## Background
A group of technical colleges trains pilots for camera inspection of roofs and building sites. It buys by tender and needs a cylindrical folding quadcopter, flown first-person by live video. Students carry it in a rucksack. College technicians do the repairs, so spare parts must be sold singly.

## Goals
- Fly for 9 minutes (0.15 h) on a 14.8 V battery.
- Climb with a steady thrust of at least twice the weight.
- Pass through an opening 300 mm square.
- Fold by hand and, with the propellers taken off, fit a compartment of 140 x 110 x 230 mm.
- Keep the arms locked, both in an ordinary landing and in the bag.
- Let the pilot tilt the camera by hand from level to 45 degrees upward.
- Let one hand cut the power from outside, away from the propellers, with the craft standing.
- Let the battery be changed without tools.

## Constraints
- Mass with battery: 750 g at most.
- In a hard landing the battery loads its support with 300 N. Pulling the power plug takes up to 40 N.
- Use is outdoors in dry weather. The craft is left in vehicles that reach 60 °C.
- It must work with the colleges' XT60 battery leads, 2.4 GHz handsets and 5.8 GHz goggles. Set-up is by USB-C with the craft closed.
- Any damaged part must be replaceable with hand tools and a soldering iron.
- Volume is 300 a year. The works cost should be at most 350 euros with battery, without handset and goggles.
- The maker is a small drone firm with CNC mills, a laser cutter, a vacuum former, resin and filament printers and an electronics bench. Its suppliers offer mouldings, castings, composites, turned and sheet parts, springs, powder-printed parts and circuit boards.

## Design

## What the rotors and the ground ask for

At the 750 g limit the craft weighs 7.4 N, so a steady climb needs 14.7 N, or 3.7 N a motor. I take a 2205 motor of 2300 rpm/V with a 4 inch five-bladed propeller. At 10 A I estimate 3.9 N, still to be measured. The motor gives 60/(2π x 2300) = 4.15 N mm an ampere, so 0.04 N m at 10 A. In a manoeuvre one motor may draw 25 A and pull about 7 N, and that is the load case for each arm.

The rotors stand on a 152 mm square and sweep 102 mm, which makes 254 mm across. Five inch propellers would make 279 mm and leave 10 mm a side in the 300 mm opening, too little for a pilot who sees only forward.

Nine minutes from a 4.2 Ah pack allows a mean of 28 A. Four 21700 cells in a square give that at 280 g.

## Where the arms go

Arms that fold up from a low hinge would put the rotors a few centimetres above the grass. I hinge them high, 108 mm above the rim, and fold them down. The tube itself is then the landing foot.

Folded against the outside of the tube, the motors would make the craft about 104 mm deep, which leaves only 3 mm a side in the compartment. I let the arms sink into slots instead, each with a round end for the motor pad. The motors then need about 90 mm. The slot is 15 mm wide for an arm of 13.6 mm with its tape, and the round end is 32 mm for a 29 mm pad.

This fixes the inside. The pack is 44.4 mm square in its sheath and stands with its flats toward the arms, which leaves 1.5 mm between the folded motor's screw heads and the sheath. Ribs on the front and rear staves admit the pack only that way round. The bore is 62 mm and the wall 3 mm.

## An arm that stops on its own tail

Thrust lifts the arm, so its tail presses down on a deck inside the tube. The moment is 7 N x 78.5 mm = 0.55 N m. At the tail's end, 9.9 mm inboard of the pin, that is 56 N, and the 3 mm pin carries 63 N. In the fork's two thin ears this is about 5 MPa. The arm is 12 x 7.5 mm. Its highest stress is where the lead trough reaches full depth: 494 N mm at 4.1 mm over some 325 mm⁴, or 6 MPa.

A ball plunger behind the tail holds the open arm with about 0.07 N m, by estimate. That carries the arm's own weight, but 1 N at the motor would fold it, so a landing needs a real lock.

## One thumb for four bolts

Four separate latches would need four springs and more hands than a student has. One rotor on the tube's axis carries four bolts instead. They stand 3 mm over the open tails, or behind the folded ones, so the same spring locks both states. A knob at the rear turns it 12 degrees.

The spring has 0.87 N/mm and is squeezed 3.5 mm as fitted, which gives 3 N. Drawn, it gives about 7 N at 22.3 mm, or 0.16 N m, and the thumb needs some 4 N. Knob and spring act on opposite posts, so the hub and spokes must be stiff. I estimate that the front bolts follow 10.6 of the 12 degrees, and that the arms are free from 9.2.

## Holding the pack, and letting it go

A screwed lid would fail the no-tools goal. The floor is a bayonet with four lugs, a 25 degree turn and two clicks. The lugs bear on 4 x 11 x 1.25 mm = 55 mm², so 300 N makes 5.4 MPa. Foam above and below the pack takes up its length.

The pack's leads leave by a notch in the foot and plug in outside, at the rear, about 80 mm below the propellers. The pull is downward but 4.7 mm outside the rim's bearing, so it tips the craft with 40 x 4.7 = 188 N mm; at 700 g the weight holds it down with 6.9 x 33.4 = 230 N mm. A cowl grips the fixed XT60 by its waist. Its lip bears on 13 x 0.5 mm, which is 6 MPa at 40 N.

## Eyes, ears and wires in the head

The camera sits under a hood on top and tilts from 0 to 53 degrees. Two wave washers of 20 N give about 2 x 20 x 0.2 x 1.8 = 14 N mm of friction, far above what the camera's weight asks. The video whip leaves through the lid, the receiver's dipole stands outside behind the cap, and a front window passes a USB-C plug.

Three leads from each motor run along the arm and over a crest of 5.2 mm radius, three times their diameter. Folding draws 9 mm from a loop in the hub. Clamps under the speed controller keep that movement off the solder joints. The controller is fixed to the hub, so only one plugged harness goes to the head.

## Which printer for which piece

A mould for the slotted tube, with its side cores, might cost 20,000 euros, or 67 euros a craft over a year's 300. That is a fifth of the cost aim for one piece. A carbon tube would need every rib, lug and groove bonded in. So the pieces are printed.

The tube, collar, cap, arms, floor and cowl are filament-printed ABS, the cheaper way for large simple shapes. PLA would soften near 60 °C. The process asks for 45 degree roofs over the bayonet grooves, a 45 degree seat in the collar, and arms and floor printed flat so that bending runs along the layers.

The hub, lock, camera cradle and lead clamps are sintered PA12. They have forks, overhanging bolts and fine slits, which need no supports in powder, and they are loaded in several directions. Motors, propellers, pins, plungers, radio modules and connectors are bought as standard. The lock's spring, the foam pads and the two controller boards are made to drawing.

## Building it and opening it again

Motors go on the arms first, then the arms go into the hub with the lock and spring. The tube's slots are open at the top, so the hub drops in with its arms on and takes four radial screws. The supply plug and cowl follow, then the lead clamps, the speed controller and its soldering. The collar hides the tube screws, and the finished head closes the top with eight M2 screws. Propellers and battery plug come last.

## Against the brief

Two needs are missed, protection against a short circuit and arms locked in the bag: the pack's fuse and the strap aren't in the model that follows yet, and that holds up its release.

- **Nine minutes:** to be tested; the pack allows 28 A on average.
- **Thrust:** to be tested; 4 x 3.9 N is 2.1 times 7.4 N.
- **Opening:** met, 254 mm wide and 207 mm high in 300 mm.
- **Packed size:** met within 140 x 110 x 230 mm: 118 x 91 x 207 mm with the whip as it droops, and 120 x 102 x 207 mm with the strap, whose webbing is 1.5 mm thick and whose buckle, at the front, adds 8 mm.
- **Arms locked:** the bolts block both states; strength in landing, and whether things in the bag can push the knob, are to be tested. The craft's own 7 N exceeds the knob's 4 N, so a buckled strap of 20 mm webbing must come in the box. In the bag it is to go round the folded motors and keep the arms in even when the knob is pushed.
- **Camera tilt:** met, 0 to 53 degrees for the 45 asked.
- **Power cut and battery change:** met, one plug outside and a floor turned by hand.
- **Mass:** to be weighed; the budget is 650 g, and adding up the pieces gives nearer 700 g.
- **300 N on the floor:** the lugs are lightly loaded; the plate round its finger holes and the 1.5 mm of tube wall behind the grooves are to be tested.
- **40 N on the plug:** 6 MPa at the lip, or 10 if printing takes 0.2 mm off it, is well under what printed ABS bears, and each screw takes 20 N; whether so shallow a lip slips is to be tested.
- **Dry weather and 60 °C:** dry use asks for no seals, and ABS softens only near 100 °C; the arms under their warm motors, the sprung nylon lock and the battery are to be tested hot.
- **XT60, radio bands and USB-C:** connector, bands and window fit; the colleges must still name their handsets' protocol and say whether their goggles take analogue video.
- **Repair:** met, but changing an arm means taking off head, collar, floor, pack, cowl, knob and tube, and an antenna, glued into the cap, may have to be changed with it. The list of spares sold singly is still to be drawn up.
- **Cost:** not costed. Printing without moulds, sintering only the intricate pieces and buying standard parts serve it, but a priced parts list against 350 euros and the printer hours for 300 a year must be worked out before release.

Some weak spots stay open. With propellers on, the folded craft can't stand, since they reach about 21 mm below the rim; for the bag they come off. Open slots leave the pack exposed to twigs. A pierced cell can burn, so the pack is bought in a sheath of 0.4 mm polycarbonate, which adds 6 g; a puncture test must show that it suffices. The tube's ribs, and the lugs that stop the folded motors, are cut back on the pack's side to make room for it. The main supply has no fuse, and nothing cuts off a flat pack, because either would drop the craft; the controller's copper must be measured at 40 A. A short circuit would drop it too, and may start a fire, so the pack's red lead needs a fuse at the cells that blows only in a short; its place and rating are still to be worked out, and the rating has to lie between the measured peak currents and what a nearly flat pack still gives into a short. A pack run flat can burn when recharged, so a label on each pack, not modelled yet, is to allow only a balance charger that refuses any cell under 2.5 V. The colleges must be asked whether theirs do; until they answer, that risk remains. In a landing that puts 300 N on the pack, the 35 g of motor and propeller at an arm's end pulls about 37 N, which is some 33 MPa, near what printed ABS bears. An arm may then break, so it needs a deeper section or a stronger material.

design.py (build123d, millimetres) builds the pieces and their assembly, and ends with product, the parts list, where each made piece names the folder of its shop programs. Its other words: bodies: what moves as one, the first standing still; joins: how the copies of a body hold; joints: a tree, each at 0 in the pose drawn; after: joints that move first; holds_by: the pair that keeps a setting, or hand, or load; lifted: off the floor for this move; stops: copies that meet at the end of a range; followers: pushed along until they touch; springs: their two ends; cables: drawn only; order: each copy with the way it comes from, and how far; show: about six seconds of the product at work; in_place: wound, tied or threaded where it sits; yearly: how many are made in a year; spec: the ratings, loads, sizes and flows of such a product; turn: leaves its place by turning; drives: what moves each axis; balances: it walks, flies, swims or balances. Part 1 of 2:

FILE: design.py
"""Cylindrical folding FPV quadcopter: a printed tube whose four arms fold down into keyholes."""

import math

from build123d import *


# Tube
TUBE_D, TUBE_BORE, TUBE_TOP = 68, 62, 127
TUBE_R, BORE_R = TUBE_D / 2, TUBE_BORE / 2
PLAY = 0.2  # a side, between printed pieces
GLUE_GAP = 0.15  # a side
SEAM = 0.3
LEAD_IN = 0.5
ARM_ANGLES = (45, 135, 225, 315)
STAVE_ANGLES = (0, 90, 180, 270)
SLOT_W, KEYHOLE_D = 15, 32
NOTCHES, NOTCH_DEPTH = ((51.5, 57.5), (93, 100)), 1.5
KEY_R, KEY_GAP, RIB_T, RIB_START = 20.7, 22, 1.6, 41  # front and rear ribs, which take the pack only with its flats toward the arms
RIB_R, RIB_GAP = 26.1, 10  # side ribs
STOP_GAP, STOP_T, STOP_Z, STOP_TOP = 21, 4.1, 15, 34  # lugs on which the folded motor pads land
REBATE_R, REBATE_Z = 31.7, 103.5  # inside the slots' edges, for the hinge blocks
TUBE_SCREW_Z, TUBE_SCREW_R = 120, 33.8  # under the collar
CSK_D, M3_CLEAR, M2_CLEAR = 6.8, 3.4, 2.4

# Battery floor and its bayonet
FLOOR_Z, FLOOR_T, FLOOR_R = 2.5, 4.5, 30.7
FLOOR_TOP = FLOOR_Z + FLOOR_T
LUG_R, LUG_ARC, BAYONET_TURN, BAYONET_R = 32.25, 20, 25, 32.5
LUG_ANGLES = tuple(a + BAYONET_TURN / 2 for a in ARM_ANGLES)
CLICK_ANGLES, CLICK_DEPTH, CLICK_R, ENTRY_R = (14, 194), 0.6, 4, 12  # flanks of 30 degrees at the click, 15 at the entry
TONGUE_T, TONGUE_ARC, TONGUE_TIP, TONGUE_SLIT = 1.8, 29, 6.5, 1
FINGER_D, FINGER_R = 14, 21
PEDESTAL_D, PEDESTAL_T = 27, 2.5
PAD_D, PAD_BORE, PAD_T, PAD_SQUEEZED = 32, 14, 4, 3.6  # one over the pack, two under it
CELL_D, PACK_Z, PACK_H = 21.8, 21.4, 75  # four wrapped 21700 cells
SHEATH_T = 0.4  # round the pack, against twigs that come in by the slots
PEDESTAL_TOP = PACK_Z - 2 * PAD_SQUEEZED
BALANCE, BALANCE_R = (14.8, 7.5, 4.2), 22  # JST XH, five pins at 2.5

# Supply plug, outside on the rear stave
REAR = 90
XT60_W, XT60_H, XT60_L, XT60_IN, XT60_PITCH, XT60_SHEATH = 8.2, 15.6, 16, 8, 7.2, 7  # Amass XT60
XT60_WAIST, XT60_WAIST_L, XT60_WAIST_AT = 0.5, 5, 11.5  # the grip recess in its broad faces
XT60_Y, XT60_Z = TUBE_R + XT60_W / 2, 46
COWL_W, COWL_T, COWL_TOP, COWL_WAY = 22.6, 1.6, 92, 12.2
COWL_Y = TUBE_R + XT60_W + COWL_T
COWL_SCREWS, COWL_INSERT_Y, COWL_BOSS_Y, COWL_BOSS_W = [(side * 8.3, 66) for side in (1, -1)], 32.4, 27.5, 6.4
SUPPLY_SLOT_W, SUPPLY_SLOT_Z, SUPPLY_SLOT_TOP = 9.4, 70, 89  # passes the plug on edge
FOOT_NOTCH_W, FOOT_NOTCH_TOP = 8.4, 16  # for the pack's leads
SUPPLY_D = 3.4  # 14 AWG

# Arms
MOTOR_R = 107.5
HINGE_R, HINGE_Z = 29, 108  # pivot
FOLD = 89  # on the tube's lugs, with the motor screws 1.5 mm off the pack's sheath
ARM_L = MOTOR_R - HINGE_R
KEYHOLE_Z = HINGE_Z - ARM_L
ARM_W, ARM_UNDER, ARM_OVER, ARM_EDGE = 12, 3.5, 4, 1
MOTOR_PAD_D, MOTOR_PAD_T, CLIP_RELIEF_D = 29, 4, 8
MOTOR_Z = MOTOR_PAD_T - ARM_UNDER
MOTOR_HOLES = ((9.5, 45), (8, 135), (9.5, 225), (8, 315))  # the 16 x 19 M3 cross of a 22xx motor
TAIL_R, TAIL_STEP = 11.5, 2
PIN_D, PIN_L, PIVOT_HOLE = 3, 17, 3.1
KNURL_D, KNURL_L = 3.08, 2
LEAD_D, LEAD_PITCH, TROUGH_W, TROUGH_Z, TROUGH_RAMP = 1.7, 1.8, 5.6, 2.25, (4, 8)  # motor leads under the wrap
WRAP_T, WRAP_FROM, WRAP_LAP, WRAP_TO = 0.5, 7, 51, 62.5
TAPE_W, TAPE_PITCH, TAPE_LEAN, TAPE_T = 19, 13, 17, 0.2

# A ball plunger behind each tail holds the open arm on its stop, so that the lock runs free
PLUNGER_D, PLUNGER_L, PLUNGER_COLLAR_D, PLUNGER_COLLAR_L, BALL_D, STROKE = 6, 7, 6.5, 1, 5, 1.6  # GN 614
PLUNGER_OVER, PLUNGER_BOSS_D, PLUNGER_BOSS_L = 0.08, 9, 5  # its body is that much over size, for a reamed hole
TRACK_R, BALL_PRESSED = TAIL_R + 0.4, 0.3
BALL_AT = TRACK_R - STROKE + BALL_PRESSED + BALL_D / 2
FLANK, NOTCH_PAST, NOSE_AT = 35, 0.3, 9.9

# Arm lock: four bolts on one rotor, which stand over the open tails and behind the folded ones
LOCK_TURN, LOCK_FITTING_TURN = 12, 18.5  # degrees: to free the arms, and to lift it out of the carrier
LOCK_PIVOT_D, LOCK_HUB_D, SPOKE_W, SPOKE_H = 10, 19, 4, 8  # hub and spokes carry the knob's torque across to the spring
SPOKE_OFFSET = 0.3  # centres each spoke's swing between two hinge blocks
POST_AT, POST_ARC = 34.5, 13  # degrees from each arm
BOLT_R, BOLT_OUTER_R, BOLT_T, BOLT_OVERLAP, BOLT_LEAD_IN = 18.6, 25.2, 4.5, 3, 0.8
BOLT_Z = HINGE_Z + ARM_UNDER + PLAY
KNOB_ANGLE, KNOB_Z, KNOB_D, KNOB_L, KNOB_BOSS_D = ARM_ANGLES[0] + POST_AT, 109, 5, 12, 7
SPRING_ANGLE, SPRING_R, SPRING_Z = ARM_ANGLES[2] + 52, 22.3, 108.5
SPRING_D, SPRING_WIRE, SPRING_COILS, SPRING_FREE, SPRING_L = 4.5, 0.45, 7, 13.5, 10
SPIGOT_D, SPIGOT_L = 3.2, 1

# Hinge carrier
CARRIER_R = BORE_R - PLAY
DECK_Z, DECK_TOP, DECK_EDGE = 100, HINGE_Z - ARM_UNDER, 24.7
BLOCK_W, BLOCK_R, FORK_W, EAR_W, EAR_R = PIN_L, 16, ARM_W + 2 * PLAY, SLOT_W - 2 * PLAY, 3.8
LEAD_CREST_X, LEAD_CREST_R, FORK_LIP = -1.8, 5.2, 3  # the motor leads slide over a crest of three of their diameters
LEAD_CREST_Z = math.sqrt((BLOCK_R - LEAD_CREST_R)**2 - LEAD_CREST_X**2)
RING_Z, RING_T = 115, 1.8
DECK_HOLE_D, DECK_HOLE_R, DECK_VENT_D = 6, 23, 9
LEAD_SLOT_W, LEAD_SLOT_X, LEAD_SLOT_Y = 9.6, -6.2, 25.2  # the supply leads rise through the deck beside the lock's knob
BRACKET_Z, BRACKET_TOP = 126.5, 131.3  # they carry the speed controller
RING_WINDOW_W, RING_WINDOW_Z, RING_WINDOW_TOP = 30, 133, 140.5
BOSS_FACE_R, INSERT_L = 30.6, 4
M3_INSERT_D, M3_BOSS_D, M3_BOSS_R = 4, 8, 25.7
M2_INSERT_D, M2_BOSS_D, M2_BOSS_R = 3, 6, 26.2
RING_NOTCH_W, AERIAL_NOTCH_W = 14, 6

# Collar and cap
COLLAR_D, COLLAR_Z, COLLAR_TOP = 71.6, 113.5, 134
COLLAR_GAP, COLLAR_GAP_DEPTH, COLLAR_LINE_X = 0.8, 0.6, 8.3  # the gap is two beads wide
COLLAR_SEAT = 1.5  # 45 degree seat on the tube
LEAD_WAY_W, LEAD_WAY_R = 6.4, 34.6
TAB_TOP, TAB_ARC = 150, 45
CAP_TOP, LID_T = 158, 2.4
LID_UNDER = CAP_TOP - LID_T
CAP_SCREW_Z, CAP_SCREW_R, CAP_SCREW_RECESS = 145, 32, 4.2
CAP_SCREW_ANGLES = tuple(TAB_ARC / 2 + TAB_ARC * k for k in range(8))
WINDOW_W, WINDOW_Z = 18, 144.6  # passes a USB-C plug of 12.4 x 6.5
HOOD_Y, HOOD_Z, HOOD_R, HOOD_DEPTH, HOOD_T = -24, 157, 15.8, 13, 1.5
LENS_SLOT_W, LENS_SLOT_RISE = 13.4, 50
STACK_PITCH, RADIO_PITCH = 30.5, 20  # the 30.5 M3 and 20 M2 board patterns
STACK_BOSS_D, STACK_BOSS_H = 6, 2
VENT_X, VENT_L, VENT_W = 19.7, 2.6, 1.6

# Camera and cradle
CAMERA_Y, CAMERA_Z, CAMERA_TILT, CAMERA_MOST = -23, 161, 20, 53  # degrees above level: as it stands, and against the hood
CAMERA_W, CAMERA_DEPTH, LENS_D, LENS_L = 14, 7, 11.2, 10.5  # 14 mm nano camera with M2 side holes
CRADLE_W, CRADLE_T, CRADLE_OPENING, CHEEK_T, CHEEK_R = 37, 2, 15.6, 1.6, 3.2
WAVE_T = 0.5  # wave washers keep the tilt friction
CRADLE_Z = LID_UNDER - CRADLE_T
SHELF_X, SHELF_L = 24.5, 16

# Boards
BOARD_T, GROMMET_D, GROMMET_NECK, GROMMET_LIP = 1.6, 6, 4, 1.2
FC_W, FC_Z = 38, 145.2
ESC_W, ESC_R, ESC_Z = 47, 25.7, 134
ESC_TURN = 180  # its battery leads lie at the rear, its socket at the front
PHASE_X, PHASE_PITCH, PHASE_HOLE = 21.2, 3.9, 1.5  # motor lead holes, six to a side
PHASE_HOLES = {k: [(x * PHASE_X, y * PHASE_PITCH * (1.5 + x * y * n)) for n in (1, 0, -1)] for k, (x, y) in enumerate(((1, 1), (-1, 1), (-1, -1), (1, -1)), 1)}
HARNESS = ("VBAT", "GND", "CURRENT", "GND", "M1", "M2", "M3", "M4")
SUPPLY_X, SUPPLY_Y, SUPPLY_HOLE = 3.5, -20.2, 2.4  # battery lead holes
CLAMP_W, CLAMP_T, CLAMP_Z, CLAMP_POST, CLAMP_POST_D = 5, 2, 128, (20.4, 12.9), 4
SOCKET_H = 1.5  # axis of a JST SH plug above its board
FC_SOCKETS = {"esc": (90, 0), "receiver": (0, 6.5), "camera": (180, 4.2), "video": (180, -4.2)}  # underneath: bearing of the edge, and place along it
VTX_W, VTX_T, VTX_CAN = 27, 1, 1.6
SINK_W, SINK_H, SINK_BASE, SINK_FINS, SINK_FIN_T = 14, 6, 1.5, 6, 0.8  # through the lid, behind the hood
RECEIVER, RECEIVER_X = (10, 18, 3), 19.3

# Receiver's antenna: a half-wave dipole for 2.4 GHz, outside behind the cap
DIPOLE_D, DIPOLE_L, DIPOLE_Y, DIPOLE_Z = 2, 57, 39, 153.3
DIPOLE_STEM_D, DIPOLE_TEE, DIPOLE_BOSS_D = 3.4, (9, 5, 5), 6

# Whip antenna
WHIP_AT, WHIP_RISE, WHIP_END_RISE = (-2.4, 22, CAP_TOP), 53, 15
WHIP_D, WHIP_SLEEVE_D, WHIP_SLEEVE_L, WHIP_ROOT = 1.8, 3.4, 15, 6
WHIP_RUN, WHIP_BEND_R = 9, 59
WHIP_SOCKET_D = 6.2  # under the lid

# 2205 motor
BELL_D, BASE_H, BASE_FLOOR, BELL_TOP = 27.9, 6.5, 3, 18
STATOR_D, STATOR_Z, STATOR_H, TEETH, MAGNETS = 22, 8, 5, 12, 14
BELL_Z, BELL_RING_TOP, BELL_WALL, BELL_SPOKES = 6.8, 13.5, 0.9, 7
SHAFT_D, BEARING_D, BEARING_W, RACE_D, BEARING_ZS, BEARING_TUBE_D = 3, 8, 3, 4.4, (1, 11), 9.6
STUD_D, STUD_TOP, SEAT_D, SEAT_T = 5, 30.8, 11, 0.6  # M5 propeller seat

# Propeller: radius, chord, blade angle, thickness, sweep and height of each section
HUB_D, HUB_H, BLADES = 12, 6, 5
BLADE = ((4.5, 6, 42, 1.8, 0, 3.1), (10, 10, 35, 1.5, 1.2, 3.4), (18, 14, 28, 1.2, 1.8, 3.8), (28, 17, 22, 1, 1, 3.7),
         (38, 16.5, 17, 0.8, -1.2, 3), (45, 13.5, 14, 0.7, -4, 2.2), (49.5, 10, 12, 0.6, -6.5, 1.5))
ROTOR_ANGLES = (29, 56, 43, 7)
NUT_FLANGE_D, NUT_AF, NUT_H = 11.8, 8, 7  # DIN 6926 M5

UP = (Align.CENTER, Align.CENTER, Align.MIN)
HANG = (Align.CENTER, Align.CENTER, Align.MAX)
STAND = (Align.CENTER, Align.MIN)
CUT = Mode.SUBTRACT


def polar(r, angle, z=0):
    return Vector(r * math.cos(math.radians(angle)), r * math.sin(math.radians(angle)), z)


def facing(angle, r, z=0):
    """The plane that looks outward at that bearing: x runs round the tube, y up."""
    return Plane(polar(r, angle, z), x_dir=polar(1, angle + 90), z_dir=polar(1, angle))


def upright(angle, r=0, z=0):
    """The plane through the tube's axis at that bearing: x runs outward, y up."""
    return Plane(polar(r, angle, z), x_dir=polar(1, angle), z_dir=polar(1, angle - 90))


def sector(r0, r1, start, arc):
    with BuildSketch(mode=Mode.PRIVATE) as face:
        with BuildLine():
            inner, outer = CenterArc((0, 0), r0, start, arc), CenterArc((0, 0), r1, start, arc)
            Line(inner @ 0, outer @ 0)
            Line(inner @ 1, outer @ 1)
        make_face()
    return face.sketch


def tabs(starts, r0, r1):
    """The interlocking wall tabs of collar and cap, half a seam short at each side."""
    gap = math.degrees(SEAM / 2 / TUBE_R)
    return [sector(r0, r1, a + gap, TAB_ARC - 2 * gap) for a in starts]


def turned(*profile):
    """A turned bought part, from its outline (radius, height)."""
    with BuildPart() as part:
        with BuildSketch(Plane.XZ):
            Polygon(*profile, align=None)
        revolve(axis=Axis.Z)
    return part.part


def ring(bore, outside, height):
    with BuildPart() as part:
        with BuildSketch():
            Circle(outside / 2)
            Circle(bore / 2, mode=CUT)
        extrude(amount=height)
    return part.part


def click_arcs(crest, radius, turn=0):
    """The round noses of the floor's tongues, or their notches in the tube."""
    with BuildSketch(mode=Mode.PRIVATE) as arcs:
        with Locations(*[polar(crest - radius, a - turn) for a in CLICK_ANGLES]):
            Circle(radius)
        Circle(FLOOR_R - TONGUE_T / 2, mode=CUT)
    return arcs.sketch


def pack_guides():
    """Inside the tube, each with a cone below that leads the pack in"""
    with BuildPart(mode=Mode.PRIVATE) as ribs:
        # Two ribs on each stave straddle a corner of the pack and carry the deck
        with BuildSketch(Plane.XY.offset(RIB_START)):
            for bearing, tip, gap, depth in ((REAR, KEY_R, KEY_GAP, 9.4), (0, RIB_R, RIB_GAP, 5.6)):
                with PolarLocations(tip + depth / 2, 2, bearing):
                    with GridLocations(0, gap + RIB_T, 1, 2):
                        SlotOverall(depth, RIB_T)
        extrude(amount=DECK_Z - RIB_START)
        with Locations((0, 0, RIB_START)):
            Cone(TUBE_R - 1, KEY_R, 16, align=UP, mode=CUT)
    with BuildPart(mode=Mode.PRIVATE) as lugs:
        # Two lugs behind each keyhole stand between the folded motor pad and the pack
        with BuildSketch(*FOLDED_PADS):
            with Locations((KEYHOLE_Z - STOP_TOP, 0)):
                Rectangle(STOP_TOP - STOP_Z - 1, 2 * CELL_D, align=(Align.MIN, Align.CENTER))
                Rectangle(STOP_TOP, STOP_GAP, align=(Align.MIN, Align.CENTER), mode=CUT)
        extrude(amount=STOP_T, both=True)
        Cylinder(BORE_R + 1, TUBE_TOP, align=UP, mode=Mode.INTERSECT)
        with Locations((0, 0, STOP_Z)):
            Cone(TUBE_R - 1, CELL_D, 12, align=UP, mode=CUT)
    return ribs.part, lugs.part


def make_tube():
    with BuildPart() as tube:
        with BuildSketch(Plane.XZ):
            Polygon((BORE_R + LEAD_IN, 0), (TUBE_R - SEAM, 0), (TUBE_R, SEAM), (TUBE_R, TUBE_TOP - COLLAR_SEAT), (TUBE_R - COLLAR_SEAT, TUBE_TOP),
                    (BORE_R + LEAD_IN, TUBE_TOP), (BORE_R, TUBE_TOP - LEAD_IN), (BORE_R, LEAD_IN), align=None)
        revolve(axis=Axis.Z)
        guides, lugs = pack_guides()
        add(lugs)
        # Keyholes, open at the top so that the carrier drops in with its arms on
        with BuildSketch(*FOLDED_PADS):
            Circle(KEYHOLE_D / 2)
        extrude(amount=10, mode=CUT)
        with BuildSketch(*[facing(a, BORE_R - 6) for a in ARM_ANGLES]):
            with Locations((0, KEYHOLE_Z)):
                Rectangle(SLOT_W, TUBE_TOP, align=STAND)
            for low, high in NOTCHES:
                with Locations((0, low)):
                    Rectangle(SLOT_W + 2 * NOTCH_DEPTH, high - low, align=STAND)
            with Locations((0, RING_Z)):
                Rectangle(BLOCK_W + 2 * PLAY, TUBE_TOP, align=STAND)
        extrude(amount=10, mode=CUT)
        with BuildSketch(*[facing(a, REBATE_R, REBATE_Z) for a in ARM_ANGLES]):
            Rectangle(BLOCK_W + 2 * PLAY, TUBE_TOP, align=STAND)
        extrude(amount=-5, mode=CUT)
        add(guides)
        # Bayonet grooves with 45 degree roofs, their entries, and the notches for the floor's noses
        roof = FLOOR_TOP + PLAY
        for low, arc in ((FLOOR_Z, BAYONET_TURN + LUG_ARC + 1), (0, LUG_ARC + 1)):
            for a in LUG_ANGLES:
                with BuildSketch(upright(a - BAYONET_TURN - (LUG_ARC + 1) / 2)):
                    Polygon((FLOOR_R, low), (BAYONET_R, low), (BAYONET_R, roof), (FLOOR_R, roof + BAYONET_R - FLOOR_R), align=None)
                revolve(axis=Axis.Z, revolution_arc=arc, mode=CUT)
        with BuildSketch():
            add(click_arcs(BORE_R + CLICK_DEPTH + 0.1, CLICK_R + PLAY))
            add(click_arcs(BORE_R + CLICK_DEPTH + 0.1, ENTRY_R, BAYONET_TURN))
        extrude(amount=roof + LEAD_IN, mode=CUT)
        with Locations(*[facing(a, TUBE_SCREW_R, TUBE_SCREW_Z) for a in STAVE_ANGLES]):
            CounterSinkHole(M3_CLEAR / 2, CSK_D / 2, depth=4, counter_sink_angle=90)
        # Rear stave: ways for the pack's and the craft's leads
        with BuildSketch(facing(REAR, BORE_R - 2)):
            SlotOverall(2 * FOOT_NOTCH_TOP, FOOT_NOTCH_W, rotation=90)
            with Locations((0, SUPPLY_SLOT_Z)):
                RectangleRounded(SUPPLY_SLOT_W, SUPPLY_SLOT_TOP - SUPPLY_SLOT_Z, 2, align=STAND)
        extrude(amount=6, mode=CUT)
        # The slot whose ends stop the lock's knob
        half = math.radians(LOCK_TURN / 2)
        with BuildSketch(facing(KNOB_ANGLE + LOCK_TURN / 2, BORE_R - 2, KNOB_Z)):
            SlotOverall(2 * TUBE_R * math.sin(half) + KNOB_D, KNOB_D + 2 * SEAM)
        extrude(amount=6, mode=CUT)
        # Bosses for the cowl's inserts
        for x, z in COWL_SCREWS:
            with BuildSketch(Plane.YZ.offset(x)):
                top, low = z + COWL_BOSS_W / 2, z - COWL_BOSS_W / 2
                Polygon((COWL_BOSS_Y, top), (COWL_BOSS_Y, low), (BORE_R, low - BORE_R + COWL_BOSS_Y), (BORE_R, top), align=None)
            extrude(amount=COWL_BOSS_W / 2, both=True)
            with Locations(facing(REAR, TUBE_R, z).location * Pos(-x, 0, 0)):
                Hole(M2_INSERT_D / 2, TUBE_R - COWL_BOSS_Y)
    return tube.part


def make_floor():
    top, slit = PEDESTAL_TOP - FLOOR_Z, FLOOR_R - TONGUE_T - TONGUE_SLIT
    with BuildPart() as floor:
        with BuildSketch():
            Circle(FLOOR_R)
            add([sector(BORE_R - 2, LUG_R, a - LUG_ARC / 2, LUG_ARC) for a in LUG_ANGLES])
            # Two spring tongues, whose noses click into the tube at the end of the turn, and trail when it is undone
            add(click_arcs(BORE_R + CLICK_DEPTH, CLICK_R))
            add([sector(slit, slit + TONGUE_SLIT, a - TONGUE_ARC, TONGUE_ARC + TONGUE_TIP + 1) for a in CLICK_ANGLES], mode=CUT)
            add([sector(slit, LUG_R, a + TONGUE_TIP, 2) for a in CLICK_ANGLES], mode=CUT)
            with PolarLocations(FINGER_R, 2, LUG_ANGLES[0] + 45):
                Circle(FINGER_D / 2, mode=CUT)
        extrude(amount=FLOOR_T)
        # Pedestal, which spreads at 45 degrees to carry the pads
        outer, inner = PEDESTAL_D / 2, PEDESTAL_D / 2 - PEDESTAL_T
        with BuildSketch(Plane.XZ):
            Polygon((inner, FLOOR_T), (outer, FLOOR_T), (outer, top - 1 - PAD_D / 2 + outer), (PAD_D / 2, top - 1), (PAD_D / 2, top),
                    (PAD_BORE / 2, top), (PAD_BORE / 2, top - 1), (inner, top - 1 - inner + PAD_BORE / 2), align=None)
        revolve(axis=Axis.Z)
    return floor.part


def make_plug_cowl():
    """It holds the supply plug by its waist against the rear stave, mouth down, and covers its solder cups and leads"""
    back = COWL_Y - COWL_T
    with BuildPart() as cowl:
        for width, wall, mode in ((COWL_W, 0, Mode.ADD), (COWL_WAY, COWL_T, CUT)):
            tip = COWL_TOP - wall * math.sqrt(2)
            with BuildSketch(Plane.YZ):
                Polygon((BORE_R, XT60_Z), (COWL_Y - wall, XT60_Z), (COWL_Y - wall, tip - COWL_Y + wall + TUBE_R), (BORE_R, tip + TUBE_R - BORE_R), align=None)
            extrude(amount=width / 2, both=True, mode=mode)
        chamfer(cowl.edges().filter_by(Axis.Z).group_by(Axis.Y)[-1], LEAD_IN)
        with Locations((0, back, XT60_Z)):
            Box(XT60_H + 2 * PLAY, XT60_W + 3, XT60_L + PLAY, align=(Align.CENTER, Align.MAX, Align.MIN), mode=CUT)
        with Locations((0, back, XT60_Z + XT60_WAIST_AT)):
            Box(XT60_H + 2 * PLAY, XT60_WAIST, XT60_WAIST_L - 2 * PLAY, align=(Align.CENTER, Align.MAX, Align.CENTER))
        Cylinder(TUBE_R, TUBE_TOP, align=UP, mode=CUT)
        with Locations(*[facing(REAR, COWL_Y, z).location * Pos(x, 0, 0) for x, z in COWL_SCREWS]):
            Hole(M2_CLEAR / 2)
    return cowl.part


def make_battery_pad():
    with BuildPart() as pad:
        with BuildSketch():
            Circle(PAD_D / 2)
            Circle(PAD_BORE / 2, mode=CUT)
        extrude(amount=PAD_T)
    return pad.part


def spring_seat(side):
    """Where an end of the lock's spring bears, looking at the spring: 1 on the carrier, -1 on the lock."""
    along = polar(1, SPRING_ANGLE + 90) * side
    return Plane(polar(SPRING_R, SPRING_ANGLE, SPRING_Z) + along * SPRING_L / 2, x_dir=(0, 0, 1), z_dir=-along)


def make_carrier():
    pivots = [upright(a, HINGE_R, HINGE_Z) for a in ARM_ANGLES]
    plungers = [facing(a, HINGE_R - TRACK_R, HINGE_Z) for a in ARM_ANGLES]
    with BuildPart() as carrier:
        # Four hinge blocks, whose ears key into the tube's slots
        with BuildSketch(*pivots):
            with BuildLine():
                foot = (-math.sqrt(BLOCK_R**2 - EAR_R**2), -EAR_R)
                ThreePointArc(foot, polar(BLOCK_R, 135), (0, BLOCK_R))
                Polyline((0, BLOCK_R), (EAR_R, BLOCK_R), (EAR_R, 0))
                RadiusArc((EAR_R, 0), (0, -EAR_R), EAR_R)
                Line((0, -EAR_R), foot)
            make_face()
        extrude(amount=BLOCK_W / 2, both=True)
        with BuildSketch(*[facing(a, REBATE_R - PLAY, HINGE_Z) for a in ARM_ANGLES]):
            Rectangle(BLOCK_W + 1, 3 * BLOCK_R)
            Rectangle(EAR_W, 3 * BLOCK_R, mode=CUT)
        extrude(amount=EAR_R, mode=CUT)
        # Their inner corners make way for the lock's spokes
        corner = math.degrees(math.atan2(BLOCK_W / 2, HINGE_R - TRACK_R))
        with BuildSketch(Plane.XY.offset(DECK_Z)):
            add([sector(LOCK_HUB_D / 2, BOLT_R + 2, a + corner, 90 - 2 * corner) for a in ARM_ANGLES])
        extrude(amount=2 * BLOCK_R, mode=CUT)
        # Deck: its top stops the open arm's tail, and the lock turns on its spigot
        with BuildSketch(Plane.XY.offset(DECK_Z)):
            Circle(CARRIER_R)
            with PolarLocations(DECK_EDGE, 4, ARM_ANGLES[0]):
                Rectangle(10, EAR_W, align=(Align.MIN, Align.CENTER), mode=CUT)
            with Locations(*[polar(DECK_HOLE_R, a) for a in STAVE_ANGLES if a != REAR]):
                Circle(DECK_VENT_D / 2, mode=CUT)
            with Locations((LEAD_SLOT_X, LEAD_SLOT_Y)):
                RectangleRounded(LEAD_SLOT_W, BORE_R, 1, align=STAND, mode=CUT)
        extrude(amount=DECK_TOP - DECK_Z)
        with Locations((0, 0, DECK_TOP)):
            Cylinder(LOCK_PIVOT_D / 2, SPOKE_H, align=UP)
            Hole(DECK_HOLE_D / 2)
        chamfer([edge for edge in carrier.edges().filter_by(GeomType.CIRCLE) if abs(edge.radius - LOCK_PIVOT_D / 2) < 0.01 and edge.center().Z > DECK_TOP + 1], LEAD_IN)
        # Ring that pilots tube, collar and cap, and its brackets for the speed controller
        with BuildSketch(Plane.XZ):
            Polygon((CARRIER_R - RING_T, RING_Z), (CARRIER_R - LEAD_IN, RING_Z), (CARRIER_R, RING_Z + LEAD_IN), (CARRIER_R, LID_UNDER - LEAD_IN),
                    (CARRIER_R - LEAD_IN, LID_UNDER), (CARRIER_R - RING_T, LID_UNDER), align=None)
        revolve(axis=Axis.Z)
        with BuildSketch(*[facing(a, M3_BOSS_R - 2, RING_WINDOW_Z) for a in ARM_ANGLES]):
            RectangleRounded(RING_WINDOW_W, RING_WINDOW_TOP - RING_WINDOW_Z, 3, align=STAND)
        extrude(amount=10, mode=CUT)
        with BuildSketch(Plane.XY.offset(BRACKET_Z)):
            with PolarLocations(STACK_PITCH / math.sqrt(2), 4, ARM_ANGLES[0]):
                Circle(M3_BOSS_D / 2)
                Rectangle(M3_BOSS_D, M3_BOSS_D, align=(Align.MIN, Align.CENTER))
        extrude(amount=BRACKET_TOP - BRACKET_Z)
        with Locations(*[at * Pos(0, 0, BRACKET_TOP) for at in STACK]):
            CounterSinkHole(M3_INSERT_D / 2, M3_INSERT_D / 2 + SEAM, depth=BRACKET_TOP - BRACKET_Z, counter_sink_angle=90)
        # Fork in which the tail swings, and the groove that takes the leads over it
        with BuildSketch(*pivots):
            Circle(TRACK_R)
            with Locations((FORK_LIP, 0)):
                Rectangle(TRACK_R, 2 * BLOCK_R + 1, align=(Align.MIN, Align.CENTER))
            with Locations((DECK_EDGE - HINGE_R, -ARM_UNDER)):
                Rectangle(BLOCK_R, BLOCK_R, align=Align.MAX, mode=CUT)
        extrude(amount=FORK_W / 2, both=True, mode=CUT)
        with BuildSketch(*pivots):
            with Locations((LEAD_CREST_X, LEAD_CREST_Z)):
                Rectangle(2 * LEAD_CREST_R, BRACKET_Z - HINGE_Z - LEAD_CREST_Z, align=Align.MIN)
                Circle(LEAD_CREST_R, mode=CUT)
        extrude(amount=LEAD_WAY_W / 2, both=True, mode=CUT)
        with Locations(*[pivot.offset(-BLOCK_W / 2).reverse() for pivot in pivots]):
            CounterSinkHole(PIN_D / 2, PIN_D / 2 + SEAM, depth=BLOCK_W, counter_sink_angle=90)
        # A window in one cheek of each fork: the bolt slides through it, and its roof takes the arm's load
        with BuildSketch(Plane.XY.offset(BOLT_Z - SEAM)):
            add([sector(BOLT_R - SEAM, BOLT_OUTER_R + SEAM, a + 6, POST_AT - 6) for a in ARM_ANGLES])
        extrude(amount=SEAM + BOLT_T + PLAY, mode=CUT)
        # Seats of the plungers and of the lock's spring
        with BuildSketch(*plungers):
            Circle(PLUNGER_BOSS_D / 2)
        extrude(amount=-PLUNGER_BOSS_L)
        with Locations(*[seat.offset(1) for seat in plungers]):
            CounterBoreHole(PLUNGER_D / 2, PLUNGER_COLLAR_D / 2 + 0.15, PLUNGER_COLLAR_L + 1, depth=PLUNGER_L + 1)
        with Locations(spring_seat(1)):
            Cylinder(SPRING_D / 2 + SEAM, 2.5, align=HANG)
            Cylinder(SPRING_D / 2 + SEAM, SPRING_L, align=UP, mode=CUT)
            Cone(SPIGOT_D / 2, SPIGOT_D / 2 - SEAM, SPIGOT_L, align=UP)
        # Bosses for the heat-set inserts
        for angles, z, boss, inner, insert in ((STAVE_ANGLES, TUBE_SCREW_Z, M3_BOSS_D, M3_BOSS_R, M3_INSERT_D), (CAP_SCREW_ANGLES, CAP_SCREW_Z, M2_BOSS_D, M2_BOSS_R, M2_INSERT_D)):
            with BuildSketch(*[facing(a, inner, z) for a in angles]):
                Circle(boss / 2)
            extrude(amount=CARRIER_R - LEAD_IN - inner)
            with Locations(*[facing(a, BORE_R, z) for a in angles]):
                CounterSinkHole(insert / 2, insert / 2 + LEAD_IN, depth=BORE_R - inner, counter_sink_angle=90)
        # Notches for the USB plug and for the lead of the receiver's antenna
        for angle, width, z in ((270, RING_NOTCH_W, WINDOW_Z), (REAR, AERIAL_NOTCH_W, TAB_TOP)):
            with BuildSketch(facing(angle, CARRIER_R - 4, z)):
                Rectangle(width, CAP_TOP - z, align=STAND)
            extrude(amount=5, mode=CUT)
    return carrier.part


def make_arm_lock():
    """As it stands locked. Pushing its knob turns it, and draws the four bolts aside"""
    tip, top = ARM_W / 2 - BOLT_OVERLAP, BOLT_Z + BOLT_T
    with BuildPart() as lock:
        # Bolts, with a lead-in toward the open tail below and the folded tail outside
        with BuildSketch(Plane.XY.offset(BOLT_Z)):
            add([sector(BOLT_R, BOLT_OUTER_R, a, POST_AT) for a in ARM_ANGLES])
            with PolarLocations(BOLT_OUTER_R, 4, ARM_ANGLES[0]):
                Polygon((-BOLT_LEAD_IN - tip, 0), (BOLT_LEAD_IN, 0), (BOLT_LEAD_IN, tip + 2 * BOLT_LEAD_IN), align=None, mode=CUT)
        extrude(amount=BOLT_T)
        with BuildSketch(*[facing(a, BOLT_R - 1) for a in ARM_ANGLES]):
            Polygon((-1, BOLT_Z), (tip + BOLT_LEAD_IN, BOLT_Z), (tip, BOLT_Z + BOLT_LEAD_IN), (tip, top), (-1, top), align=None)
        extrude(amount=BOLT_OUTER_R, mode=CUT)
        # Posts, spokes and hub
        with BuildSketch(Plane.XY.offset(DECK_TOP)):
            add([sector(BOLT_R, BOLT_OUTER_R, a + POST_AT - POST_ARC / 2, POST_ARC) for a in ARM_ANGLES])
        extrude(amount=top - DECK_TOP)
        with BuildSketch(Plane.XY.offset(DECK_TOP)):
            Circle(LOCK_HUB_D / 2)
            with PolarLocations(0, 4, KNOB_ANGLE):
                with Locations((0, SPOKE_OFFSET)):
                    Rectangle(BOLT_R + 1, SPOKE_W, align=(Align.MIN, Align.CENTER))
            Circle(LOCK_PIVOT_D / 2 + PLAY, mode=CUT)
        extrude(amount=SPOKE_H)
        # The rear post takes the knob's insert, the front one the spring
        with Locations(facing(KNOB_ANGLE, BOLT_OUTER_R, KNOB_Z)):
            Cylinder(KNOB_BOSS_D / 2, INSERT_L + 0.5, align=HANG)
            CounterSinkHole(M3_INSERT_D / 2, M3_INSERT_D / 2 + SEAM, depth=INSERT_L + 0.5, counter_sink_angle=90)
        with Locations(spring_seat(-1)):
            Cylinder(SPRING_D / 2 + SEAM, 1.5, align=HANG)
            Cylinder(SPRING_D / 2 + SEAM, SPRING_L, align=UP, mode=CUT)
            Cone(SPIGOT_D / 2, SPIGOT_D / 2 - SEAM, SPIGOT_L, align=UP)
    return lock.part


def make_arm():
    """About its pivot: x outward, z up. It keeps its full width to the end of its tail."""
    flank = math.radians(FLANK)
    with BuildPart() as arm:
        with BuildSketch(Plane.YZ.offset(-TAIL_R)) as section:
            with Locations((0, -ARM_UNDER)):
                Rectangle(ARM_W, ARM_UNDER + ARM_OVER, align=STAND)
            fillet(section.vertices().group_by(Axis.Y)[-1], ARM_EDGE)
            chamfer(section.vertices().group_by(Axis.Y)[0], LEAD_IN)
        extrude(amount=TAIL_R + ARM_L - 11)
        # Motor pad
        with Locations((ARM_L, 0, -ARM_UNDER)):
            Cylinder(MOTOR_PAD_D / 2, MOTOR_PAD_T, align=UP)
        with Locations((ARM_L, 0, MOTOR_Z)):
            Cylinder(MOTOR_PAD_D / 2, ARM_OVER - MOTOR_Z, align=UP, mode=CUT)
            Hole(CLIP_RELIEF_D / 2)
            with Locations(*[polar(r, a) for r, a in MOTOR_HOLES]):
                Hole(M3_CLEAR / 2)
        # Tail: round about the pivot, lower where bolt and leads pass, with a nose that the ball climbs into its notch
        apex = (BALL_D / 2 / math.cos(flank) + NOTCH_PAST * math.tan(flank) - BALL_AT, NOTCH_PAST)
        with BuildSketch(Plane.XZ):
            Rectangle(TAIL_R + 1, 2 * TAIL_R, align=(Align.MAX, Align.CENTER))
            Circle(TAIL_R, mode=CUT)
            Polygon((-TAIL_R, ARM_UNDER), (-TAIL_STEP - 1.5, ARM_UNDER), (-TAIL_STEP, ARM_OVER), (-TAIL_R, ARM_OVER), align=None)
            Polygon(apex, Vector(apex) + polar(3, 90 + FLANK), Vector(apex) + polar(3, 270 - FLANK), align=None)
            Polygon((-NOSE_AT, -ARM_UNDER), Vector(-NOSE_AT, -ARM_UNDER) + polar(3, 135), (-TAIL_R - 1, -ARM_UNDER), align=None)
            Circle(PIVOT_HOLE / 2)
        extrude(amount=ARM_W / 2, both=True, mode=CUT)
        # Trough for the motor leads
        with BuildSketch(Plane.XZ):
            Polygon((TROUGH_RAMP[0], ARM_OVER), (TROUGH_RAMP[1], TROUGH_Z), (ARM_L, TROUGH_Z), (ARM_L, ARM_OVER), align=None)
        extrude(amount=TROUGH_W / 2, both=True, mode=CUT)
    return arm.part


def make_wrap():
    """Cloth tape round arm and leads; its turns overlap on the slant, and the last lies double."""
    def layer(start, thick):
        with BuildSketch(Plane.YZ.offset(start), mode=Mode.PRIVATE) as section:
            with Locations((0, (ARM_OVER - ARM_UNDER) / 2)):
                RectangleRounded(ARM_W + 2 * thick, ARM_UNDER + ARM_OVER + 2 * thick, 0.8 + thick)
                RectangleRounded(ARM_W, ARM_UNDER + ARM_OVER, 0.8, mode=CUT)
        return section.sketch

    with BuildPart() as wrap:
        extrude(layer(WRAP_FROM, WRAP_T + TAPE_T), WRAP_TO - WRAP_FROM)
        with BuildSketch():
            with Locations(*[(WRAP_FROM + 10 + TAPE_PITCH * n, 0) for n in range(3)]):
                Rectangle(TAPE_W - TAPE_PITCH, 2 * ARM_W, rotation=TAPE_LEAN)
        extrude(amount=ARM_W, both=True, mode=Mode.INTERSECT)
        for start, thick in ((WRAP_FROM, WRAP_T), (WRAP_LAP, WRAP_T + 0.3)):
            extrude(layer(start, thick), WRAP_TO - start)
        with Locations((WRAP_FROM, 0, ARM_OVER - SEAM)):  # where the leads rise out of it
            Box(4, TROUGH_W, 2, align=UP, mode=CUT)
    return wrap.part


def make_collar():
    bore = TUBE_R + PLAY
    with BuildPart() as collar:
        with BuildSketch(Plane.XZ):
            Polygon((bore + SEAM, COLLAR_Z), (COLLAR_D / 2, COLLAR_Z), (COLLAR_D / 2, COLLAR_TOP - SEAM), (COLLAR_D / 2 - SEAM, COLLAR_TOP), (BORE_R, COLLAR_TOP),
                    (BORE_R, TUBE_TOP - COLLAR_SEAT + TUBE_R - BORE_R), (bore, TUBE_TOP - COLLAR_SEAT - PLAY), (bore, COLLAR_Z + SEAM), align=None)
        revolve(axis=Axis.Z)
        with BuildSketch(Plane.XY.offset(COLLAR_TOP)):
            add(tabs(STAVE_ANGLES, BORE_R, TUBE_R))
        extrude(amount=TAB_TOP - COLLAR_TOP)
        # The gap that parts it from the wall above, and two fine seams down its front
        with BuildSketch(Plane.XY.offset(COLLAR_TOP)):
            Circle(TUBE_R + COLLAR_GAP)
            Circle(TUBE_R, mode=CUT)
        extrude(amount=-COLLAR_GAP_DEPTH, mode=CUT)
        with BuildSketch(Plane.XY.offset(COLLAR_Z)):
            with Locations(*[polar(COLLAR_D / 2, 270 + side * math.degrees(math.asin(2 * COLLAR_LINE_X / COLLAR_D))) for side in (1, -1)]):
                Circle(PLAY)
        extrude(amount=COLLAR_TOP - COLLAR_Z, mode=CUT)
        # Ways for the motor leads, flared where they enter
        with BuildSketch(*[upright(a) for a in ARM_ANGLES]):
            Polygon((CARRIER_R - 1, COLLAR_Z), (LEAD_WAY_R + SEAM, COLLAR_Z), (LEAD_WAY_R, COLLAR_Z + 2 * SEAM), (LEAD_WAY_R, TUBE_TOP), (CARRIER_R - 1, TUBE_TOP + 5), align=None)
        extrude(amount=LEAD_WAY_W / 2, both=True, mode=CUT)
        with Locations(*[facing(a, TUBE_R, CAP_SCREW_Z) for a in CAP_SCREW_ANGLES[0::2]]):
            CounterBoreHole(M2_CLEAR / 2, CAP_SCREW_RECESS / 2, TUBE_R - CAP_SCREW_R, depth=4)
        with BuildSketch(facing(270, BORE_R - 3, WINDOW_Z)):
            Rectangle(WINDOW_W, LID_UNDER - WINDOW_Z, align=STAND)
        extrude(amount=7, mode=CUT)
    return collar.part


def hood_body(wall, trim_r):
    """The camera hood above its middle: an egg about Y, trimmed flush with the cap's wall."""
    with BuildPart(mode=Mode.PRIVATE) as hood:
        with BuildSketch(Plane.XY.offset(HOOD_Z)):
            with Locations((0, HOOD_Y)):
                Ellipse(HOOD_R - wall, HOOD_DEPTH - wall)
            split(bisect_by=Plane.YZ)
        revolve(axis=Axis((0, 0, HOOD_Z), (0, -1, 0)), revolution_arc=180)
        with BuildSketch(Plane.XY.offset(HOOD_Z)):
            with Locations((0, HOOD_Y)):
                Ellipse(HOOD_R - wall, HOOD_DEPTH - wall)
        extrude(amount=LID_UNDER - HOOD_Z)
        Cylinder(trim_r, 2 * CAP_TOP, align=UP, mode=Mode.INTERSECT)
    return hood.part


WHIP_PLANE = Plane(WHIP_AT, x_dir=(0, 1, 0), z_dir=(-math.cos(math.radians(WHIP_RISE)), 0, math.sin(math.radians(WHIP_RISE))))


def make_cap():
    with BuildPart() as cap:
        with BuildSketch(Plane.XZ):
            Polygon((0, LID_UNDER), (BORE_R, LID_UNDER), (BORE_R, TAB_TOP + SEAM), (TUBE_R, TAB_TOP + SEAM), (TUBE_R, CAP_TOP), (0, CAP_TOP), align=None)
        revolve(axis=Axis.Z)
        with BuildSketch(Plane.XY.offset(COLLAR_TOP + SEAM)):
            add(tabs(ARM_ANGLES, BORE_R, TUBE_R))
        extrude(amount=TAB_TOP - COLLAR_TOP)
        with BuildSketch(WHIP_PLANE):
            Circle(WHIP_SOCKET_D / 2)
        extrude(amount=-WHIP_ROOT)
        split(bisect_by=Plane.XY.offset(CAP_TOP), keep=Keep.BOTTOM)
        add(hood_body(0, TUBE_R))
        with Locations((0, 0, CAP_TOP)):
            with GridLocations(STACK_PITCH, STACK_PITCH, 2, 2):
                Cylinder(STACK_BOSS_D / 2, STACK_BOSS_H, align=UP)
        add(hood_body(HOOD_T, BORE_R), mode=CUT)
        # Slot in which the lens tilts, and the window for cooling air and the USB plug
        with BuildSketch(Plane((0, CAMERA_Y, CAMERA_Z), x_dir=(1, 0, 0), z_dir=Vector(0, -1, 0).rotate(Axis.X, -LENS_SLOT_RISE))):
            Circle(LENS_SLOT_W / 2)
            Rectangle(LENS_SLOT_W, HOOD_R, align=(Align.CENTER, Align.MAX))
        extrude(amount=HOOD_R, mode=CUT)
        with BuildSketch(facing(270, BORE_R - 3, WINDOW_Z)):
            Rectangle(WINDOW_W, LID_UNDER - WINDOW_Z, align=STAND)
            Rectangle(LENS_SLOT_W, CAMERA_Z - WINDOW_Z, align=STAND)
        extrude(amount=7, mode=CUT)
        with Locations(*[facing(a, TUBE_R, CAP_SCREW_Z) for a in CAP_SCREW_ANGLES[1::2]]):
            CounterBoreHole(M2_CLEAR / 2, CAP_SCREW_RECESS / 2, TUBE_R - CAP_SCREW_R, depth=4)
        with BuildSketch(Plane.XY.offset(LID_UNDER)):
            with GridLocations(STACK_PITCH, STACK_PITCH, 2, 2):
                Circle(M3_CLEAR / 2)
            with GridLocations(RADIO_PITCH, RADIO_PITCH, 2, 2):
                Circle(M2_CLEAR / 2)
            with GridLocations(2 * VENT_X, STACK_PITCH, 2, 2):
                SlotOverall(VENT_L, VENT_W)
            RectangleRounded(SINK_W + 1.2, SINK_W + 1.2, 1)  # the transmitter's heat sink stands in it
        extrude(amount=LID_T + STACK_BOSS_H, mode=CUT)
        # Socket of the receiver's antenna
        with Locations(facing(REAR, DIPOLE_Y - DIPOLE_TEE[1] / 2, DIPOLE_Z)):
            Cylinder(DIPOLE_BOSS_D / 2 - 0.1, 3.5, align=HANG)
            Hole(DIPOLE_STEM_D / 2 + GLUE_GAP, DIPOLE_Y - BORE_R)
        with BuildSketch(WHIP_PLANE):
            Circle(WHIP_SLEEVE_D / 2 + GLUE_GAP)
        extrude(amount=WHIP_ROOT, both=True, mode=CUT)
        # A shallow upright hole takes off the slanted one's feather edge
        with Locations(Vector(WHIP_AT) + Vector(LID_T / 2 / math.tan(math.radians(WHIP_RISE)), 0, 0)):
            Hole(WHIP_SLEEVE_D / 2 + GLUE_GAP + 0.05, LID_T / 3)
    return cap.part


def make_cradle():
    """Under the lid: it carries camera and radio boards, and spaces the flight controller"""
    with BuildPart() as cradle:
        with BuildSketch(Plane.XY.offset(CRADLE_Z)):
            RectangleRounded(CRADLE_W, CRADLE_W, (CRADLE_W - STACK_PITCH) / 2)
            RectangleRounded(SHELF_X, SHELF_L, 2, align=(Align.MIN, Align.CENTER))
            with Locations((0, CAMERA_Y + CAMERA_DEPTH / 2)):  # stops the camera when it looks level
                Rectangle(CAMERA_W + 2 * CHEEK_T, 2, align=STAND)
            RectangleRounded(CRADLE_OPENING, CRADLE_OPENING + 4, 1, mode=CUT)
            with Locations((0, -CRADLE_W / 2)):
                Circle(2.5, mode=CUT)
            with GridLocations(RADIO_PITCH, RADIO_PITCH, 2, 2):
                Circle(M2_CLEAR / 2, mode=CUT)
        extrude(amount=CRADLE_T)
        post_z = FC_Z + BOARD_T + GROMMET_LIP
        with Locations((0, 0, post_z)):
            with GridLocations(STACK_PITCH, STACK_PITCH, 2, 2):
                Cylinder(GROMMET_D / 2, CRADLE_Z - post_z, align=UP)
                Hole(M3_CLEAR / 2)
        with BuildSketch(*[Plane.YZ.offset(side * (CAMERA_W + CHEEK_T) / 2) for side in (1, -1)]):
            with Locations((CAMERA_Y, CAMERA_Z)):
                Circle(CHEEK_R)
            Polygon((CAMERA_Y - CHEEK_R, CRADLE_Z), (1 - CRADLE_W / 2, CRADLE_Z), (1 - CRADLE_W / 2, LID_UNDER), (CAMERA_Y + CHEEK_R, CAMERA_Z), (CAMERA_Y - CHEEK_R, CAMERA_Z), align=None)
            with Locations((CAMERA_Y, CAMERA_Z)):
                Circle(1.1, mode=CUT)
        extrude(amount=CHEEK_T / 2, both=True)
    return cradle.part


def make_flight_controller():
    with BuildPart() as board:
        with BuildSketch():
            RectangleRounded(FC_W, FC_W, (FC_W - STACK_PITCH) / 2)
            with GridLocations(STACK_PITCH, STACK_PITCH, 2, 2):
                Circle(GROMMET_NECK / 2, mode=CUT)
        extrude(amount=BOARD_T)
    return board.part

def make_speed_controller():
    with BuildPart() as board:
        with BuildSketch():
            Rectangle(ESC_W, ESC_W)
            Circle(ESC_R, mode=Mode.INTERSECT)
            with Locations(*[hole for holes in PHASE_HOLES.values() for hole in holes]):
                Circle(PHASE_HOLE / 2, mode=CUT)
            with Locations((SUPPLY_X, SUPPLY_Y), (-SUPPLY_X, SUPPLY_Y)):
                Circle(SUPPLY_HOLE / 2, mode=CUT)
            with GridLocations(STACK_PITCH, STACK_PITCH, 2, 2):
                Circle(GROMMET_NECK / 2, mode=CUT)
        extrude(amount=BOARD_T)
    return board.part


def make_lead_clamp():
    """It hangs from two brackets under the speed controller; six motor leads snap into it, so that folding doesn't bend their solder joints"""
    screws, posts = [[Vector(x, side * y) for side in (1, -1)] for x, y in ((STACK_PITCH / 2, STACK_PITCH / 2), CLAMP_POST)]
    with BuildPart() as clamp:
        with BuildSketch(Plane.XY.offset(CLAMP_Z)):
            with Locations((PHASE_X - 0.6, 0)):
                SlotCenterToCenter(6 * PHASE_PITCH, CLAMP_W, rotation=90)
            with Locations(*PHASE_HOLES[1], *PHASE_HOLES[4]):
                Circle(LEAD_D / 2, mode=CUT)
                Rectangle(CLAMP_W, 0.7 * LEAD_D, align=(Align.MIN, Align.CENTER), mode=CUT)
        extrude(amount=CLAMP_T)
        with Locations(*[post + Vector(0, 0, CLAMP_Z) for post in posts]):
            Cylinder(CLAMP_POST_D / 2, BRACKET_TOP - CLAMP_Z, align=UP)
        with BuildSketch(*[facing(a, 0, CLAMP_Z) for a in ARM_ANGLES[0::3]]):
            Rectangle(M3_BOSS_D + 2 * PLAY, BRACKET_TOP - CLAMP_Z, align=STAND)
        extrude(amount=BORE_R, mode=CUT)
        # Ears, between bracket and grommet
        with BuildSketch(Plane.XY.offset(BRACKET_TOP)):
            for screw, post in zip(screws, posts):
                SlotCenterPoint((screw + post) / 2, post, CLAMP_POST_D)
            with Locations(*screws):
                Circle(GROMMET_D / 2 + 0.5)
                Circle(M3_CLEAR / 2, mode=CUT)
        extrude(amount=ESC_Z - GROMMET_LIP - BRACKET_TOP)
    return clamp.part


def make_lock_spring():
    return ring(SPRING_D - 2 * SPRING_WIRE, SPRING_D, SPRING_L)


def make_plunger():
    """About its face; the crimped lip keeps the ball in."""
    r, collar, bore = (PLUNGER_D + PLUNGER_OVER) / 2, PLUNGER_COLLAR_D / 2, BALL_D / 2 + 0.03
    lip = math.sqrt(STROKE * (BALL_D - STROKE))
    return turned((0, -PLUNGER_L), (r - SEAM, -PLUNGER_L), (r, SEAM - PLUNGER_L), (r, -PLUNGER_COLLAR_L), (collar, -PLUNGER_COLLAR_L), (collar, 0),
                  (lip, 0), (bore, -0.5), (bore, 0.5 - PLUNGER_L), (0, 0.5 - PLUNGER_L))


# The bought motor, about the underside of its base; its leads leave toward -x
def make_motor_base():
    with BuildPart() as base:
        Cylinder(BELL_D / 2, BASE_H, align=UP)
        chamfer(base.edges().filter_by(GeomType.CIRCLE), 0.3)
        with Locations((0, 0, BASE_FLOOR)):
            Cylinder(BELL_D / 2 - 1.3, BASE_H, align=UP, mode=CUT)
        Cylinder(BEARING_TUBE_D / 2, BEARING_ZS[1] + BEARING_W, align=UP)
        Hole(BEARING_D / 2 - 0.6)
        Cylinder(BEARING_D / 2, BEARING_ZS[0] + BEARING_W, align=UP, mode=CUT)
        with Locations((0, 0, BEARING_ZS[1])):
            Cylinder(BEARING_D / 2, BEARING_W, align=UP, mode=CUT)
        with BuildSketch(*[facing(45 * k, BELL_D / 2 - 2) for k in range(8)]):
            RectangleRounded(7, 9.2, 0.5)
        extrude(amount=3, mode=CUT)
        with BuildSketch():
            with PolarLocations(8.6, 4):
                SlotOverall(7.5, 4.2, rotation=90)
            with Locations(*[polar(r, a) for r, a in MOTOR_HOLES]):
                Circle(1.5)
        extrude(amount=BASE_FLOOR, mode=CUT)
    return base.part


def make_motor_stator():
    with BuildPart() as stator:
        with BuildSketch(Plane.XY.offset(STATOR_Z)):
            Circle(6.2)
            with PolarLocations(8.1, TEETH):
                Rectangle(4.6, 1.6)
            add([sector(STATOR_D / 2 - 0.8, STATOR_D / 2, 360 / TEETH * k - 12, 24) for k in range(TEETH)])
            Circle(BEARING_TUBE_D / 2, mode=CUT)
        extrude(amount=STATOR_H)
    return stator.part


def make_motor_winding():
    with BuildPart() as winding:
        with BuildSketch(*[facing(360 / TEETH * k, 6.6, STATOR_Z + STATOR_H / 2) for k in range(TEETH)]):
            RectangleRounded(3.4, STATOR_H + 3.6, 1.4)
            Rectangle(1.6, STATOR_H, mode=CUT)
        extrude(amount=3.4)
        with BuildSketch(Plane.XY.offset(STATOR_Z - 2.2)):
            Circle(8.6)
            Circle(7.4, mode=CUT)
        extrude(amount=1)
    return winding.part


def make_motor_bell():
    r = BELL_D / 2
    with BuildPart() as bell:
        with BuildSketch(Plane.XZ):
            Polygon((r - BELL_WALL, BELL_Z), (r, BELL_Z), (r, BELL_TOP - 2), (r - 1.2, BELL_TOP - SEAT_T), (SHAFT_D / 2, BELL_TOP - SEAT_T),
                    (SHAFT_D / 2, BEARING_ZS[1] + BEARING_W), (RACE_D / 2, BEARING_ZS[1] + BEARING_W), (4, BELL_TOP - 2), (r - 1.8, BELL_TOP - 2), (r - BELL_WALL, BELL_TOP - 3), align=None)
        revolve(axis=Axis.Z)
        with BuildSketch(*[facing(360 / BELL_SPOKES * k, r - 3.2, BELL_RING_TOP) for k in range(BELL_SPOKES)]):
            RectangleRounded(9.2, 3.3, 0.6, align=STAND)
        extrude(amount=4, mode=CUT)
        with BuildSketch(Plane.XY.offset(BELL_TOP - 3)):
            with PolarLocations(9, BELL_SPOKES):
                SlotOverall(5.8, 4.4, rotation=90)
        extrude(amount=3, mode=CUT)
    return bell.part


def make_motor_magnets():
    bore = BELL_D / 2 - BELL_WALL
    with BuildPart() as magnets:
        with BuildSketch(Plane.XY.offset(STATOR_Z - 0.5)):
            Circle(bore)
            Circle(bore - 0.3, mode=CUT)
            add([sector(STATOR_D / 2 + 0.3, bore - 0.1, 360 / MAGNETS * k, 21) for k in range(MAGNETS)])
        extrude(amount=STATOR_H + 0.8)
    return magnets.part


def make_motor_shaft():
    """With the clip that holds it under the lower bearing, and the propeller's seat."""
    r, stud = SHAFT_D / 2, STUD_D / 2
    return turned((0, 0), (r, 0), (r, 0.4), (3, 0.4), (3, 0.9), (RACE_D / 2, 0.9), (RACE_D / 2, BEARING_ZS[0]), (r, BEARING_ZS[0]),
                  (r, BELL_TOP - SEAT_T), (SEAT_D / 2, BELL_TOP - SEAT_T), (SEAT_D / 2, BELL_TOP), (stud, BELL_TOP), (stud, STUD_TOP - 0.5), (stud - 0.5, STUD_TOP), (0, STUD_TOP))


def make_propeller():
    """Five blades, turning anticlockwise as seen from above."""
    with BuildPart() as blade:
        for r, chord, angle, thick, sweep_back, height in BLADE:
            with BuildSketch(Plane((r, sweep_back, height), x_dir=Vector(0, 1, 0).rotate(Axis.X, angle), z_dir=(1, 0, 0))):
                with BuildLine():
                    camber = 0.04 * chord
                    Spline((-chord / 2, 0.1), (-chord / 6, camber + thick * 0.35), (chord / 5, camber + thick / 2), (chord / 2, 0.15))
                    Spline((chord / 2, -0.15), (chord / 5, camber - thick / 2), (-chord / 6, camber - thick * 0.35), (-chord / 2, -0.1))
                    Line((chord / 2, 0.15), (chord / 2, -0.15))
                    Line((-chord / 2, -0.1), (-chord / 2, 0.1))
                make_face()
        loft()
    with BuildPart() as propeller:
        Cylinder(HUB_D / 2, HUB_H, align=UP)
        with PolarLocations(0, BLADES):
            add(blade.part)
        Hole(STUD_D / 2 + 0.025)
    return propeller.part


def make_propeller_cw():
    with BuildPart() as propeller:
        add(mirror(make_propeller(), Plane.XZ, mode=Mode.PRIVATE))
    return propeller.part


def make_propeller_nut():
    with BuildPart() as nut:
        add(turned((0, 0), (NUT_FLANGE_D / 2, 0), (NUT_FLANGE_D / 2, 0.9), (NUT_AF / 2 - 0.1, 1.7), (NUT_AF / 2 - 0.1, NUT_H - 0.6), (NUT_AF / 2 - 0.7, NUT_H), (0, NUT_H)))
        with BuildSketch():
            RegularPolygon(NUT_AF / 2, 6, major_radius=False)
        extrude(amount=NUT_H - 2)
        Hole(STUD_D / 2)
    return nut.part


def make_camera():
    """About its tilt axis, looking along -y."""
    with BuildPart() as camera:
        with BuildSketch(Plane.XZ):
            RectangleRounded(CAMERA_W, CAMERA_W, 2.5)
        extrude(amount=CAMERA_DEPTH / 2, both=True)
        for d, reach in ((8, LENS_L), (LENS_D, LENS_L - 4.5)):
            with BuildSketch(Plane.XZ.offset(LENS_L)):
                Circle(d / 2)
            extrude(amount=-reach)
        chamfer(camera.edges().group_by(Axis.Y)[0], 0.5)
        with Locations(Plane.XZ.offset(LENS_L)):
            Hole(4, 1.5)
        with Locations(facing(0, CAMERA_W / 2), facing(180, CAMERA_W / 2)):
            Hole(1, 3.5)
    return camera.part


def make_lens():
    with BuildPart() as lens:
        with BuildSketch(Plane.XZ):
            with BuildLine():
                Polyline((0, 1.4), (0, 0), (4, 0), (4, 0.4))
                RadiusArc((4, 0.4), (0, 1.4), -8.5)
            make_face()
        revolve(axis=Axis.Z)
    return lens.part


def make_whip():
    """Along z from where it leaves the lid; it droops toward +y."""
    bend = WHIP_RISE - WHIP_END_RISE
    with BuildPart() as whip:
        with BuildLine(Plane.YZ):
            stem = Line((0, 0), (0, WHIP_SLEEVE_L + WHIP_RUN))
            JernArc(stem @ 1, stem % 1, WHIP_BEND_R, -bend)
        with BuildSketch():
            Circle(WHIP_D / 2)
        sweep()
        with Locations((0, 0, -WHIP_ROOT)):
            Cylinder(WHIP_SLEEVE_D / 2, WHIP_ROOT + WHIP_SLEEVE_L, align=UP)
        turn = math.radians(bend)
        with Locations(Plane((0, WHIP_BEND_R * (1 - math.cos(turn)), WHIP_SLEEVE_L + WHIP_RUN + WHIP_BEND_R * math.sin(turn)), x_dir=(1, 0, 0), z_dir=(0, math.sin(turn), math.cos(turn)))):
            add(turned((0, -1), (1.7, -1), (1.7, 1), (2.6, 1.5), (2.6, 11), (1.7, 12), (1.7, 24), (1.2, 24.6), (0, 24.6)))
    return whip.part


def make_battery():
    with BuildPart() as pack:
        with BuildSketch():
            RectangleRounded(2 * (CELL_D + SHEATH_T), 2 * (CELL_D + SHEATH_T), CELL_D / 2 + SHEATH_T, rotation=ARM_ANGLES[0])
        extrude(amount=PACK_H)
        fillet(pack.edges().filter_by(Axis.Z, reverse=True), 1.5)
    return pack.part


def xt60_outline(inset):
    w, h, key = XT60_W / 2 - inset, XT60_H / 2 - inset, 2.6 - inset / 2
    with BuildSketch(Plane.XZ, mode=Mode.PRIVATE) as outline:
        Polygon((-w, -h), (w, -h), (w, h - key), (w - key, h), (key - w, h), (-w, h - key), align=None)
    return outline.sketch


def make_supply_plug():
    """XT60 male, about its mouth."""
    with BuildPart() as plug:
        extrude(xt60_outline(0), XT60_L, dir=(0, -1, 0))
        extrude(xt60_outline(0.8), XT60_IN, dir=(0, -1, 0), mode=CUT)
        with Locations(*[(side * XT60_W / 2, -XT60_WAIST_AT, 0) for side in (1, -1)]):
            Box(2 * XT60_WAIST, XT60_WAIST_L, XT60_H, mode=CUT)
    return plug.part


def make_battery_plug():
    """XT60 female with its sheath, about its shoulder."""
    with BuildPart() as plug:
        extrude(xt60_outline(0), XT60_L - XT60_IN + XT60_SHEATH, dir=(0, 1, 0))
        extrude(xt60_outline(0.77), XT60_IN, dir=(0, -1, 0))
    return plug.part


def make_receiver_antenna():
    """About the middle of its dipole; its stem points to -y."""
    with BuildPart() as antenna:
        Box(*DIPOLE_TEE)
        fillet(antenna.edges(), 1)
        Cylinder(DIPOLE_D / 2, DIPOLE_L, rotation=(0, 90, 0))
        Cylinder(DIPOLE_STEM_D / 2, DIPOLE_Y - BORE_R - PLAY, rotation=(90, 0, 0), align=UP)
    return antenna.part
